**Hand-over after customer visit: small tissue culture flask**

The customer supplies cell biology labs. They want a sterile, single-use tissue culture flask with a screw cap, in the 12.5 cm² class their protocols use. Volume is 2,000,000 a year.

**Use**
- It stands on end to be filled and lies flat in a humid CO₂ incubator. Cells grow on the lower broad face and are viewed from below.
- Flat growth area: at least 12.5 cm². Cells no more than 3 mm above the microscope stage.
- Standing, it holds at least 25 mL below the neck, with volume marks up to 20 mL, true within 5%.
- Lying level and open, 8 mL stays at least 2 mm below the mouth.
- Straight pipettes with stems up to 8 mm must reach three quarters of the growth face's length.
- Closed, it is gas-tight: 0.2 bar for 10 s. Loosened, it exchanges gas with at least half a turn of thread still holding. On or off within 2.5 turns, at no more than 0.6 N·m.
- Flasks stack lying down, with air between them, no more than 1 mm of sliding and no caps touching.

**Limits**
- 85 mm tall, 45 mm wide, 30 mm deep, cap included. 16 g at most, because labs pay for waste by weight.
- A 50 N thumb on either broad face; a 50 N sideways knock on the cap.
- 4 to 60 °C, gamma sterilised, wiped outside with 70% ethanol. Nothing may leach into the medium, and no crevice may trap it.

**Cost**
- US$0.60 ex works, before sterilising.

**Our side**
- We are a plastics moulding shop. Slides in our moulds run only square to one another. We have no surface-treatment or sterilising plant, so both are bought in.

The designer's answer:

**What the brief comes down to**

Three demands pull against each other. The mouth must sit high above the medium, a straight pipette must still get down to the floor, and the flask must stay shallow enough to stack. The closure must be gas-tight in one position and breathe in another, at a price that leaves little for extra pieces. The load cases are a 50 N thumb on either broad face, a 50 N knock on the cap, 0.2 bar inside and the closing torque.

**Getting a pipette in and keeping the medium in**

1. **Floor outline.** The inside floor is about 32 mm wide where it is flat. It narrows through two shoulders towards the neck and ends at a 45° ramp. The flat part is 43.7 mm long and covers 12.6 cm². A plain rectangle of that area would be about 4 mm shorter, but its two corners beside the neck would hold back medium when the flask is emptied.

2. **A canted neck.** 8 mL lies about 5.5 mm deep, so the lower edge of the bore must be at least 7.5 mm above the floor.
   - A straight neck can be set that high within the 30 mm depth. But an 8 mm stem tilts only about 18° in a 13.6 mm bore, so it lands 7.5 / tan 18° = 23 mm inside the neck wall and reaches about 64% of the floor.
   - Canted 11° towards the lid, the bore's edge at the mouth is 8.0 mm above the floor. The same stem reaches about 90% of the floor's length.
   - About 2° more cant would put the cap's skirt on the lid's edge, which it now clears by about 0.3 mm.

3. **Making the canted bore.** Our slides cannot pull a pin at 11°. The cant lies in the flask's plane of symmetry, so two side slides still release the outside thread. The bore is cored small and square, then drilled and reamed to 13.6 mm on its own axis. This costs an operation on every body. I accept it because the straight neck misses the pipette target.

**Where to split a closed vessel**

4. **Tray and lid.** Blow moulding would give one piece, but not an even, flat viewing floor. I mould a tray with floor, ramp, walls and neck in one, and close it with a flat lid opposite the cells. The neck then has no joint, and the seam lies 20 mm from the growth face.

5. **Material.** Both are clear medical polystyrene. It is cheap, tolerates gamma and can be plasma treated so that cells attach. Polycarbonate is tougher but costs more, and a single-use flask does not need it.

6. **Walls of 1.5 mm.** Walls, floor and window cover about 6,500 mm². At 2 mm they would add 6,500 × 0.5 × 1.05 / 1,000 = 3.4 g and take the 14 g flask past 16 g. At 1.5 mm a 50 N thumb gives an estimated 25 MPa. At 1.2 mm that becomes 25 × (1.5/1.2)² = 39 MPa, about the strength of polystyrene.

7. **Seam.** Glue could leach, so the lid is welded ultrasonically.
   - A ridge on the lid, 0.8 mm high, centres in a groove 0.5 mm deep in the body's flange.
   - The ridge's section is 0.40 mm² and the groove's 0.375 mm², so the melt fills the groove.
   - The lid sinks 0.3 mm and the faces close on both sides. Inside the groove, 0.45 mm of them only touch. Weld sections must show that melt seals this strip, or the groove must move inwards.
   - At 0.2 bar the lid carries 0.02 × 1,690 = 34 N, or 0.2 N per mm of seam. Peeling at the edge adds to that and needs a test.

**One cap that seals and breathes**

8. **Plug instead of liner or filter.** A liner is another piece and seals only when the cap is hard down. A filter membrane is another piece and another weld. At US$0.60 I choose a one-piece HDPE cap with a hollow plug. Its bead is 13.78 mm across, 0.18 mm larger than the bore. If the plug took all the squeeze, its strain would be 0.18 / 13.78 = 1.3%.

9. **Seal position.** The bead sits 1.8 mm below the cap's ceiling and the bore starts 0.5 mm below the lip. At 2.5 mm pitch the bead starts to leave the bore at 1.3 / 2.5 × 360 = 187° and is free at about 245°. The seal is therefore made well before the ceiling stops on the lip.

10. **Vent position.** One turn back, gas passes over the lip, down two slots in the neck's thread and under the cap's ridge, which clears the neck by 0.2 mm. One of the two turns of thread still holds. The lead angle is under 3°, so friction keeps the setting.

11. **Neck strength.** The tube is 15.8 mm outside with a 1.1 mm wall. A 50 N knock at the cap's top acts up to 22 mm above the root, which is lowest at the ramp: 1,100 N·mm / 175 mm³ = 6.3 MPa. The root's corner is drawn sharp and will multiply that; it needs a fillet, which isn't in the model yet.

**Lying, stacking and standing**

12. **Ribs and rim.** Seven ribs, 0.9 mm high, keep the viewing face off the bench. They stand inside a 0.6 mm rim on the lid below, and the gaps between them pass air. The ring of ribs is shorter than the rim, so a flask could slide nearly 5 mm towards the neck. Two lugs in the rim stand in the ribs' side gaps and cut the lengthwise play to about 0.6 mm.

13. **Standing level.** The end wall has 1.5° of draft. Two wedge feet make up the difference, so the flask stands upright and the marks lie level.

**Making, at two million a year**

- **Body:** injection moulded. The core leaves through the open side, and side slides form the thread, volume marks and writing patches. The gate is on a pad at the ramp's foot, beyond the flat floor. The neck is then drilled and reamed in a jig.
- **Lid:** injection moulded, parted at the window's outside face and ejected by the rim. The gate is on an inside boss near the neck.
- **Cap:** injection moulded in green HDPE on a core that unscrews. Six notches in the mouth keep the cap from turning with it.
- **Bought in:** plasma treatment and gamma sterilising. There are no bought parts.

**Assembly**

1. Ream the neck and blow all pieces clean with ionised air.
2. Send the open bodies for plasma treatment, while the floor can still be reached.
3. Lay the body in the weld nest, put the lid on and weld to a set collapse of 0.3 mm.
4. Leak test through the neck.
5. Screw the cap on with a chuck tilted to the neck and limited to 0.5 N·m.
6. Print the lot number, bag and irradiate.

**Check against the brief**

| Target | Verdict |
|---|---|
| Growth area 12.5 cm² | met as drawn, 12.6, but 0.07 mm lost all round would miss it; the core must be enlarged to cover moulding tolerance |
| Cells within 3 mm of the stage | met, 0.9 + 1.5 = 2.4 mm |
| 25 mL standing | met, about 32 mL |
| Marks within 5% | met as drawn; not shown in use at the low marks. At 2 mL, 5% is 0.14 mm of height, the corner radii take about 1%, and liquid that climbs the walls adds to the error. Trial fills must set these marks' places |
| 8 mL at least 2 mm below the mouth | met, 2.5 mm |
| Pipette reach 75% | met, about 90% with an 8 mm stem |
| 85 × 45 × 30 mm | met, 75 × 40 × 27.5 mm |
| 16 g | met, 14 g |
| Thread held when venting; 2.5 turns | met, one turn held; 2 turns in all |
| Sliding 1 mm, air between, caps apart | met, 0.6 mm lengthwise, 0.8 mm across, floor 0.3 mm above the rim, caps just over 2 mm apart |
| 0.2 bar for 10 s | to be tested |
| 0.6 N·m | to be tested; closing is set at 0.5 |
| 50 N thumb, 50 N knock | to be tested |
| Temperature, gamma, ethanol, leaching, crevices | to be tested, with the seam's inner strip (point 7); the gap round the plug's nose, up to 0.3 mm wide, may hold medium, and the nose must be reshaped if it does |
| US$0.60 | not costed; three pieces, cheap resins and no liner or filter serve it, reaming and plasma treatment work against it, and both must be priced before the moulds are ordered |

**Trade-offs I accept**

- The vent position has no click. It is neither filtered nor liquid-tight.
- With the cap loose, 8 mL spills at roughly 3° of tilt towards the neck, so the flask must be carried closed.
- Only weight holds a stack together.
- The HDPE plug relaxes with time, so its drag and squeeze fall. I accept this only if flasks stored closed after gamma still hold 0.2 bar for 10 s; if they don't, the bead must grow.

design.py (build123d, millimetres) builds the pieces and their assembly, and ends with product, the parts list, where each made piece names the folder of its shop programs. Its other words: bodies: what moves as one, the first standing still; joins: how the copies of a body hold; joints: a tree, each at 0 in the pose drawn; holds_by: the pair that keeps a setting, or hand, or load; stops: copies that meet at the end of a range; order: each copy with the way it comes from, and how far; show: about six seconds of the product at work; comes_out: pulls right out; yearly: how many are made in a year; spec: the ratings, loads, sizes and flows of such a product.

FILE: design.py
"""Tissue culture flask, 12.5 cm2 and 25 mL, with a canted neck and a plug seal cap.

It stands on its end wall. In use it lies on its floor, the broad face opposite the welded lid.
"""

from math import cos, radians, sin, tan

from build123d import *


# Body. y runs from the lid's stacking rim to the outside of the floor; the outline is the walls' outside at the seam.
WIDTH, KNEE_Z, TOP_Z, SHOULDER_ANGLE, END_R, CORNER_R = 38.6, 36, 56.8, 27.5, 2.2, 1.8
FLOOR_Y, RAMP_Z, RAMP_ANGLE, EDGE_R = 24, 48.7, 45, 0.3
SIDE_DRAFT, END_DRAFT, SHOULDER_DRAFT, TOP_DRAFT, RIB_DRAFT = 2, 1.5, 7, 1, 5
WALL, INSIDE_R = 1.5, 1.2
FLANGE, FLANGE_T, FLANGE_R = 0.7, 1, 0.2
FOOT_X, FOOT_W, FOOT_END_Y, FOOT_DRAFT = 13.8, 0.6, 23, 0.5
RIB_INSET, RIB_W, RIB_H, RIB_R = 0.6, 1, 0.9, 0.2
END_GAP_X, END_GAP_W, SIDE_GAP_Z, SIDE_GAP_W = 8.4, 8.7, 18.7, 9
SHOULDER_GAP_Z, SHOULDER_GAP_W, TOP_GAP_W = 40.2, 8.2, 6
# Body and lid are each gated on the middle line, near the neck: the body on a flat pad, the lid on a domed boss.
GATE_Z, GATE_D, SCAR_DEPTH, PAD_D, BOSS_D, BOSS_H = 48.4, 1, 0.3, 3, 2.8, 0.4
PATCH_Y, PATCH_W, PATCH_START, PATCH_L, PATCH_SKEW, PATCH_DEPTH = 5, 12, 3.2, 16, 14, 0.1  # the steel's matt texture, drawn as a shallow recess
TICK_ML, TICK_Y, TICK_L, TICK_W, TICK_DEPTH = (2, 5, 10, 15, 20), 5, 6.7, 0.5, 0.2
MAX_ML, MAX_L = 8, 15.3  # the long line: the most that is recommended

# Lid
RIM_W, RIM_H, RIM_R, LID_DRAFT = 1.2, 0.6, 0.15, 3
LID_T = 1.5
STOP_W, STOP_L, STOP_PLAY = 1, 1.5, 0.3  # two lugs inside the rim, which the ribs of a stacked flask meet
# The weld is a double V: the lid's energy director centres in a groove of the flange, and its melt fills that groove
WELD_INSET, DIRECTOR_W, DIRECTOR_H, DIRECTOR_TIP, VEE_W, VEE_DEPTH, VEE_FLOOR = 0.45, 0.9, 0.8, 0.1, 1.2, 0.5, 0.3
COLLAPSE = DIRECTOR_H - VEE_DEPTH  # the weld shuts the seam on both sides of the groove
SEAM_Y = RIM_H + LID_T + COLLAPSE

# Neck. Lengths run along its axis from the level of the flange's top.
NECK_Y, CANT, NECK_D, NECK_ROOT = 10.5, 11, 15.8, 8
NECK_L, LEAD_IN, LEAD_ANGLE = 14.4, 0.5, 30
BORE_D = 13.6  # the shop's moulds have no angled pin, so the bore is cored small and reamed on its axis, without draft
# The maker's own finish, 17.7 x 2.5, right hand: two turns of one round ridge, which starts below the plug's seat
THREAD_D, PITCH, TURNS, RIDGE_W, FLANK_ANGLE, THREAD_START = 17.7, 2.5, 2, 1.5, 30, 2
THREAD_L = TURNS * PITCH + RIDGE_W
# Gas passes a loosened cap through two slots in the neck's ridge, and under the cap's, which is 0.75 high and clears the neck by 0.2
VENT_W, VENT_FLARE = 2, 10

# Cap. Heights run from its open edge.
CAP_H, CAP_D, CAP_DRAFT, CAP_R = 13.5, 20.6, 0.5, 0.5
BAND_D, BAND_H, BAND_TAPER = 21.4, 1.6, 0.2
GRIPS, GRIP_D, GRIP_END, GRIP_NOSE = 36, 0.7, 0.7, 0.8
GROOVE_D, DISC_D, DISC_SINK = 12, 9.2, 1.7
CAP_T, WEB_T, SKIRT_BORE, CORE_DRAFT, GROOVE_DEPTH, GROOVE_DRAFT = 1.4, 1, 18.4, 2, 4.6, 4
MOUTH_H, NOTCHES, NOTCH_W, NOTCH_L, NOTCH_H = 0.7, 6, 1.2, 0.6, 0.5  # notches in the mouth's bevel hold the cap while its core unscrews
# The plug is the groove's outer wall, and seals by a bead. Depths run from the ceiling; the squeeze is on the diameter
PLUG_SQUEEZE, PLUG_PLAY, BEAD_DEPTH, BEAD_RAMP, NOSE_D = 0.18, 0.05, 1.8, 1.2, 13
CEILING = CAP_H - CAP_T

NECK = Location((0, NECK_Y, TOP_Z + FLANGE), (CANT, 0, 0))
NECK_AXIS = Plane(NECK).z_dir
CAP_SEAT = NECK * Pos(0, 0, NECK_L - CEILING)


def slope(angle):
    return tan(radians(angle))


def across(y):
    """The plane parallel to the floor at y; its normal points to the lid."""
    return Plane.XZ.offset(-y)


def corners(y, inset):
    """The end, knee and top corner (x, z) of the right-hand walls at y, inset from their outside."""
    depth, a = y - SEAM_Y, radians(SHOULDER_ANGLE)
    side = WIDTH / 2 - depth * slope(SIDE_DRAFT) - inset
    end = FLANGE + depth * slope(END_DRAFT) + inset
    top = TOP_Z - depth * slope(TOP_DRAFT) - inset
    shoulder = WIDTH / 2 * cos(a) + KNEE_Z * sin(a) - depth * slope(SHOULDER_DRAFT) - inset
    return [(side, end), (side, (shoulder - side * cos(a)) / sin(a)), ((shoulder - top * sin(a)) / cos(a), top)]


def hexagon(right):
    return Face(Wire.make_polygon(right + [(-x, z) for x, z in reversed(right)]))


def rounded(right, inset):
    face = hexagon(right)
    face = face.fillet_2d(CORNER_R - inset, face.vertices().sort_by(Axis.Y)[2:])
    return face.fillet_2d(END_R - inset, face.vertices().sort_by(Axis.Y)[:2])


def outline(inset):
    """The outline at the seam, inset from the walls' outside."""
    return rounded(corners(SEAM_Y, inset), inset)


def tray(inset):
    """The solid within the walls, floor and ramp, inset from their outside, with sharp edges."""
    ramp = Plane((0, FLOOR_Y, RAMP_Z), z_dir=(0, 1, slope(RAMP_ANGLE)))
    with BuildPart() as solid:
        for y in (SEAM_Y, FLOOR_Y - inset):
            with BuildSketch(across(y)):
                add(hexagon(corners(y, inset)))
        loft(ruled=True)
        split(bisect_by=ramp.offset(-inset), keep=Keep.BOTTOM)
    return solid.part


def outside():
    """The body's outer form, up to the seam."""
    with BuildPart() as solid:
        add(tray(0))
        creases = solid.edges().filter_by(lambda e: abs(e.tangent_at().Y) > 0.9).sort_by(Axis.Z)
        fillet(creases[:2], END_R)
        fillet(creases[2:], CORNER_R)
        fillet(solid.edges().filter_by(lambda e: e.bounding_box().min.Y > FLOOR_Y / 2), EDGE_R)
    return solid.part


def room():
    """The body's hollow. Its flat face, within the rounded corners, is the growth area."""
    with BuildPart() as hollow:
        add(tray(WALL))
        fillet(hollow.edges().filter_by(lambda e: e.center().Y > SEAM_Y + WALL), INSIDE_R)
    return hollow.part


def ring(y, inset, wide, narrow, height):
    """A ridge of V section round the outline, which stands on the plane at y and points to the floor."""
    path = across(y) * outline(inset).outer_wire()
    with BuildPart() as ridge:
        with BuildSketch(Plane(path @ 0, x_dir=(0, 1, 0), z_dir=path % 0)):
            Polygon((0, -wide / 2), (height, -narrow / 2), (height, narrow / 2), (0, wide / 2), align=None)
        sweep(path=path)
    return ridge.part


def weld_groove():
    return ring(SEAM_Y, WELD_INSET, VEE_W, VEE_FLOOR, VEE_DEPTH)


def neck():
    """The neck's outside with its slotted thread. Its root runs into the top wall and the ramp."""
    r, crest, start = NECK_D / 2, THREAD_D / 2, NECK_L - THREAD_START
    flank, end = (crest - r) * slope(FLANK_ANGLE), start - THREAD_L
    with BuildPart() as tube:
        with BuildSketch(Plane.XZ):
            Polygon((0, end - flank), (r, end - flank), (crest, end), (crest, start), (r, start + flank), (0, start + flank), align=None)
        revolve(axis=Axis.Z)
        with BuildSketch():
            with PolarLocations((r + crest) / 2, 2):
                Trapezoid(VENT_W, VENT_W, 90 + VENT_FLARE, rotation=-90)
        extrude(amount=NECK_L, mode=Mode.SUBTRACT)
        with Locations((0, 0, -NECK_ROOT)):
            Cylinder(r, NECK_ROOT + NECK_L, align=(Align.CENTER, Align.CENTER, Align.MIN))
    return NECK * tube.part


def bore():
    """The neck's passage: a lead-in, then round and straight into the flask. The plug seals just below the lead-in."""
    r = BORE_D / 2
    with BuildPart() as passage:
        with BuildSketch(Plane.XZ):
            Polygon((0, -NECK_ROOT), (r, -NECK_ROOT), (r, NECK_L - LEAD_IN), (r + LEAD_IN * slope(LEAD_ANGLE), NECK_L), (0, NECK_L), align=None)
        revolve(axis=Axis.Z)
    return NECK * passage.part


def level(ml):
    """The height to which so many mL fill the standing flask, once it is welded."""
    back = FLOOR_Y - WALL
    side, end = corners((SEAM_Y + back) / 2, WALL)[0]
    return end + 1000 * ml / (2 * side * (back - SEAM_Y))


def side_marks():
    """What is sunk into the right-hand walls, along x: the ticks and the frosted writing patch."""
    knee, top = (Vector(x, SEAM_Y, z) for x, z in corners(SEAM_Y, 0)[1:])
    far_x, far_z = corners(FLOOR_Y, 0)[1]
    side = Plane((WIDTH / 2, SEAM_Y, 0), x_dir=(-slope(SIDE_DRAFT), 1, 0), z_dir=(1, slope(SIDE_DRAFT), 0))
    shoulder = Plane(knee, x_dir=top - knee, z_dir=(Vector(far_x, FLOOR_Y, far_z) - knee).cross(top - knee))
    near, far, skew = SEAM_Y - PATCH_Y, SEAM_Y - PATCH_Y - PATCH_W, PATCH_W * slope(PATCH_SKEW)
    with BuildPart() as marks:
        with BuildSketch(side):
            for ml, length in [(ml, TICK_L) for ml in TICK_ML] + [(MAX_ML, MAX_L)]:
                with Locations((TICK_Y - SEAM_Y, level(ml))):
                    Rectangle(length, TICK_W, align=(Align.MIN, Align.CENTER))
        extrude(amount=-TICK_DEPTH, taper=RIB_DRAFT)
        with BuildSketch(shoulder):
            with Locations((PATCH_START, 0)):
                Polygon((-skew, far), (PATCH_L - skew, far), (PATCH_L, near), (0, near), align=None)
        extrude(amount=PATCH_DEPTH, dir=(-1, 0, 0))
    return marks.part


def stacking_ribs():
    """Seven ribs round the floor. They nest in the lid's rim of the flask below, and their gaps let air through."""
    (side, end), (_, knee), _ = corners(FLOOR_Y, RIB_INSET)
    top, root = RAMP_Z - RIB_INSET, across(FLOOR_Y - EDGE_R)
    top_x, gap_x = (side - (z - knee) * slope(SHOULDER_ANGLE) for z in (top, SHOULDER_GAP_Z))
    path = root * rounded([(side, end), (side, knee), (top_x, top)], RIB_INSET).outer_wire()
    gaps = [((0, top), TOP_GAP_W, 0)]
    for hand in (-1, 1):
        gaps += [((hand * END_GAP_X, end), END_GAP_W, 0), ((hand * side, SIDE_GAP_Z), SIDE_GAP_W, 90),
                 ((hand * gap_x, SHOULDER_GAP_Z), SHOULDER_GAP_W, 90 + hand * SHOULDER_ANGLE)]
    with BuildPart() as ribs:
        with BuildSketch(Plane(path @ 0, x_dir=(0, 1, 0), z_dir=path % 0)) as section:
            Trapezoid(RIB_W, EDGE_R + RIB_H, 90 - RIB_DRAFT, rotation=-90, align=(Align.CENTER, Align.MIN))
            fillet(section.vertices().group_by(Axis.X)[-1], RIB_R)
        sweep(path=path)
        with BuildSketch(root):
            for place, width, angle in gaps:
                with Locations(place):
                    Rectangle(width, 2 * RIB_W, rotation=angle)
        extrude(amount=-2 * RIB_H, taper=-RIB_DRAFT, mode=Mode.SUBTRACT)
    return ribs.part


def make_body():
    marks, foot_l = side_marks(), FOOT_END_Y - SEAM_Y - FLANGE_T / 2
    with BuildPart() as body:
        # Weld flange, then walls, floor, ramp and neck
        with BuildSketch(across(SEAM_Y)):
            add(outline(-FLANGE))
        extrude(amount=-FLANGE_T, taper=RIB_DRAFT)
        fillet(body.edges().group_by(Axis.Y)[-1], FLANGE_R)
        add(outside())
        fillet(body.edges(Select.NEW).filter_by_position(Axis.Y, SEAM_Y + FLANGE_T / 2, FLOOR_Y / 2), FLANGE_R)
        add(neck())
        # Two wedge feet make up for the end wall's draft, so that the flask stands upright.
        with BuildSketch(Plane.XY):
            with Locations(*[(x, FOOT_END_Y) for x in (-FOOT_X, FOOT_X)]):
                Trapezoid(FOOT_W + 2 * foot_l * slope(FOOT_DRAFT), foot_l, 90 - FOOT_DRAFT, align=(Align.CENTER, Align.MAX))
        extrude(amount=corners(FOOT_END_Y, WALL / 2)[0][1], taper=-RIB_DRAFT)
        # The gate's flat pad runs into the foot of the ramp. The gate's scar is sunk in it.
        with BuildSketch(across(FLOOR_Y)):
            with Locations((0, GATE_Z)):
                Circle(PAD_D / 2)
        extrude(amount=PAD_D * slope(RAMP_ANGLE) / 2 + EDGE_R, taper=-RIB_DRAFT)
        with Locations(across(FLOOR_Y) * Pos(0, GATE_Z, SCAR_DEPTH / 2)):
            Cone(GATE_D / 2, 0, SCAR_DEPTH, mode=Mode.SUBTRACT)
        # The hollow, the neck's passage, the weld's groove, and what lies on floor and walls
        add(room(), mode=Mode.SUBTRACT)
        add(bore(), mode=Mode.SUBTRACT)
        add(weld_groove(), mode=Mode.SUBTRACT)
        add(stacking_ribs())
        add([marks, marks.mirror(Plane.YZ)], mode=Mode.SUBTRACT)
    return body.part


def make_lid():
    with BuildPart() as lid:
        with BuildSketch(across(RIM_H)) as edge:
            add(outline(-FLANGE))
        extrude(amount=RIM_H, taper=LID_DRAFT)
        extrude(edge.sketch, amount=-LID_T, taper=LID_DRAFT)
        # The window lies sunk within the stacking rim. The two stops stand in the side gaps of the next flask's ribs.
        with BuildSketch(across(0)):
            add(outline(RIM_W - FLANGE))
            with Locations(*[(hand * (WIDTH / 2 + FLANGE - RIM_W), SIDE_GAP_Z - SIDE_GAP_W / 2 + STOP_PLAY) for hand in (-1, 1)]):
                RectangleRounded(2 * STOP_W, STOP_L, EDGE_R, align=(Align.CENTER, Align.MIN), mode=Mode.SUBTRACT)
        extrude(amount=-RIM_H, taper=LID_DRAFT, mode=Mode.SUBTRACT)
        fillet(lid.edges().group_by(Axis.Y)[0], RIM_R)
        fillet(lid.faces().filter_by(Axis.Y).sort_by(Axis.Y)[1].edges(), RIM_R)
        # The gate: a domed boss, and the pip at which it breaks off
        with BuildSketch(Plane.YZ.shift_origin((0, RIM_H + LID_T, GATE_Z))):
            with BuildLine():
                Polyline((BOSS_H, 0), (0, 0), (0, BOSS_D / 2))
                TangentArc((BOSS_H, 0), (0, BOSS_D / 2), tangent=(0, 1))
            make_face()
        revolve(axis=Axis((0, 0, GATE_Z), (0, 1, 0)))
        with BuildSketch(across(RIM_H + LID_T)):
            with Locations((0, GATE_Z)):
                Circle(GATE_D / 2)
        extrude(amount=-DIRECTOR_H, taper=LID_DRAFT)
        # Energy director, as moulded
        add(ring(RIM_H + LID_T, WELD_INSET, DIRECTOR_W, DIRECTOR_TIP, DIRECTOR_H))
    return lid.part


def grip_rib():
    """One of the cap's half-round ribs. It starts inside the band and ends in a rounded nose."""
    length = CAP_H - GRIP_END - BAND_H
    with BuildPart() as rib:
        with BuildSketch(Plane.XZ):
            with BuildLine():
                flank = Polyline((0, length), (0, -EDGE_R), (GRIP_D / 2, -EDGE_R),
                                 (GRIP_D / 2 - (length - GRIP_NOSE) * slope(CAP_DRAFT), length - GRIP_NOSE))
                TangentArc(flank @ 1, flank @ 0, tangent=flank % 1)
            make_face()
        revolve(axis=Axis.Z)
    return rib.part


def make_cap():
    r, band, thread, skirt = CAP_D / 2, BAND_D / 2, THREAD_D / 2, SKIRT_BORE / 2
    groove, disc, bead, root = GROOVE_D / 2, DISC_D / 2, (BORE_D + PLUG_SQUEEZE) / 2, BORE_D / 2 - PLUG_PLAY
    thread_end, disc_top, trough = CEILING - THREAD_START - THREAD_L, CAP_H - DISC_SINK, CAP_H - GROOVE_DEPTH
    hollow, web, crest, lean = disc_top - WEB_T, trough - WEB_T, CEILING - BEAD_DEPTH, slope(CORE_DRAFT)
    with BuildPart() as cap:
        with BuildSketch(Plane.XZ) as section:
            Polygon(
                # Band and skirt
                (skirt, MOUTH_H), (skirt + EDGE_R, 0), (band - BAND_TAPER, 0), (band, BAND_H), (r, BAND_H), (r - (CAP_H - BAND_H) * slope(CAP_DRAFT), CAP_H),
                # The ring groove and the sunken disc
                (groove, CAP_H), (groove - GROOVE_DEPTH * slope(GROOVE_DRAFT), trough),
                (disc + (disc_top - trough) * lean, trough), (disc, disc_top), (0, disc_top),
                # The hollow under the disc, and the web under the groove
                (0, hollow), (disc - WEB_T, hollow), (disc - WEB_T + (hollow - web) * lean, web),
                # The plug's nose, its bead, and its root, which stays clear of the bore
                (NOSE_D / 2, web), (NOSE_D / 2 + PLUG_PLAY, crest - BEAD_RAMP), (bead, crest), (root, crest + BEAD_RAMP), (root, CEILING),
                # The ceiling, which stops on the neck's lip, the thread and its lead-in
                (thread, CEILING), (thread, thread_end), (skirt - (thread_end - MOUTH_H) * lean, thread_end - EDGE_R), align=None)
            for heights, radius in (((CEILING, disc_top, hollow, trough, 0), EDGE_R), ((CAP_H, web), CAP_R)):
                fillet([v for v in section.vertices() if v.X > 0 and any(abs(v.Y - z) < 1e-6 for z in heights)], radius)
        revolve(axis=Axis.Z)
        with Locations((0, 0, BAND_H)), PolarLocations(r, GRIPS):
            add(grip_rib(), rotation=(0, -CAP_DRAFT, 180))
        with BuildSketch():
            with PolarLocations(skirt, NOTCHES):
                Rectangle(2 * NOTCH_L, NOTCH_W)
        extrude(amount=NOTCH_H, taper=RIB_DRAFT, mode=Mode.SUBTRACT)
    return cap.part


def on_neck(along, out=0):
    return tuple((NECK * Pos(out, 0, along)).position)


NECK_THREAD = {"male": True, "d": THREAD_D, "pitch": PITCH,
               "from": on_neck(NECK_L - THREAD_START), "to": on_neck(NECK_L - THREAD_START - THREAD_L)}
CAP_THREAD = {"male": False, "d": THREAD_D, "pitch": PITCH, "from": (0, 0, CEILING - THREAD_START - THREAD_L), "to": (0, 0, CEILING)}

# The cap's angles from its stop: the bead starts to leave the bore; it has left; gas passes; the thread lets go.
EASING, UNSEALED = (round(360 * (depth - LEAD_IN) / PITCH) for depth in (BEAD_DEPTH, BEAD_DEPTH + BEAD_RAMP / 3))
VENT, OPEN = 360, 360 * TURNS
LIFT = 10  # mm straight up, which take the loose cap clear of the lip
# Torques in N mm: the hand's at the stop; breakaway, once the cap has relaxed; the plug's drag at a friction of 0.15; the free thread's rub.
TIGHT, BREAKAWAY, DRAG, FREE = 500, 300, 210, 3
LOOSENING = [[0, BREAKAWAY], [10, DRAG], [EASING, DRAG], [UNSEALED, FREE]]
GRAMS, CAP_GRAMS = 14, 1.6
WEIGHT, CAP_WEIGHT = (round(grams * 0.00981, 3) for grams in (GRAMS, CAP_GRAMS))
ON_CAP = {"joint": "cap", "grip": "Cap-1", "at": on_neck(NECK_L - CAP_H / 2, CAP_D / 2), "hold": "Body-1",
          "by": [["Cap-1", "Body-1"]], "source": "worked"}
LOOSE_CAP = {"mate": "its own cap", "grip": "Cap-1", "at": ON_CAP["at"], "hold": "Body-1", "by": ["weight"], "source": "worked"}
ON_FLASK = {"mate": "flask", "grip": "Body-1", "at": (WIDTH / 2, FLOOR_Y / 2, KNEE_Z / 2), "by": ["weight"], "source": "worked"}

product = {
    "name": "Tissue culture flask, 12.5 cm2, with plug seal cap",
    "yearly": 2000000,
    "pieces": {
        "Body": {"folder": "body", "material": "PS medical", "finish": "clear", "threads": [NECK_THREAD]},
        "Lid": {"folder": "lid", "material": "PS medical", "finish": "clear"},
        "Cap": {"folder": "cap", "material": "HDPE", "finish": "#008229 plastic", "threads": [CAP_THREAD]},
    },
    "bodies": {"flask": ["Body-1", "Lid-1"], "cap": ["Cap-1"]},
    "joins": [["Lid-1", "Body-1", "weld"]],  # ultrasonic, all round
    # After two turns the cap's ridge has passed the end of the neck's, and the cap is lifted off.
    "joints": [{"name": "cap", "type": "screw", "on": "flask", "moves": "cap", "at": on_neck(NECK_L), "axis": NECK_AXIS, "pitch": PITCH,
                "range": [0, OPEN], "comes_out": True, "holds_by": ["Cap-1", "Body-1"]}],
    "stops": [{"joint": "cap", "at": 0, "between": ["Cap-1", "Body-1"]}],  # the ceiling on the lip
    "order": [
        {"put": ["Body-1"]},
        {"put": ["Lid-1"], "from": [0, -1, 0], "travel": 10},
        {"put": ["Cap-1"], "from": NECK_AXIS, "travel": 20},  # screwed for the last two turns
    ],
    "show": [
        {"move": {"cap": VENT}, "seconds": 1.5},
        {"move": {"cap": VENT}, "seconds": 0.5},
        {"move": {"cap": OPEN}, "seconds": 1.5},
        {"move": {"cap": 0}, "seconds": 2.5},
    ],
    "spec": {
        "size": [40, 27.5, 75], "grams": GRAMS,
        "mates": [],  # neck and cap are a matched pair of the maker's own sizes
        "wetted": ["Body-1", "Lid-1", "Cap-1"], "meets": ["water", "ethanol"], "range_c": [4, 60], "bar": 0.2,
        "loads": [
            {"in": "Body-1", "bar": 0.2},
            {"joint": "cap", "newton_metres": 0.6},
            {"on": "Lid-1", "newtons": 50, "way": [0, 1, 0], "at": [0, RIM_H, RAMP_Z / 2]},  # a thumb on the window
            {"on": "Body-1", "newtons": 50, "way": [0, -1, 0], "at": [0, FLOOR_Y, RAMP_Z / 2]},  # a finger on the floor
            {"on": "Cap-1", "newtons": 50, "way": [1, 0, 0], "at": on_neck(NECK_L, -CAP_D / 2)},  # a knock on the cap
        ],
        "flows": [{"of": "air", "bar": 0.2, "in": [0, FLOOR_Y / 2, RAMP_Z], "out": on_neck(NECK_L - CEILING + 1, THREAD_D / 2),
                   "open": {"cap": VENT}, "shut": {"cap": 0}}],
        "acts": [
            {"act": "lift", **ON_FLASK, "curve": [[0, WEIGHT], [100, WEIGHT]]},
            {"act": "screw cap open", **ON_CAP, "from": 0, "to": OPEN, "curve": [*LOOSENING, [OPEN, FREE]]},
            {"act": "take the loose cap off the neck", **LOOSE_CAP, "curve": [[0, CAP_WEIGHT], [LIFT, CAP_WEIGHT]]},
            {"act": "pass a pipette through the neck", "mate": "serological pipette", "grip": "Body-1", "at": on_neck(NECK_L), "hold": "Body-1",
             "by": ["nothing: the bore is clear"], "curve": [[0, 0], [70, 0]], "source": "worked"},
            {"act": "set the loose cap on the neck", **LOOSE_CAP, "curve": [[0, -CAP_WEIGHT], [LIFT, -CAP_WEIGHT]]},
            {"act": "screw cap close", **ON_CAP, "from": OPEN, "to": 0, "curve": [[OPEN, FREE], *LOOSENING[:0:-1], [0, TIGHT]]},
            {"act": "back the cap off to vent", **ON_CAP, "from": 0, "to": VENT, "curve": [*LOOSENING, [VENT, FREE]]},
            # The flask is first tipped through 90 degrees; the curve is of its ribs sinking into the rim below
            {"act": "lay on its floor and stack", **ON_FLASK, "curve": [[0, -WEIGHT], [RIM_H, -WEIGHT]]},
        ],
    },
}

if __name__ == "__main__":
    assembly = Compound(children=[
        Location() * make_body(),  # Body-1
        Location() * make_lid(),  # Lid-1
        CAP_SEAT * make_cap(),  # Cap-1
    ])
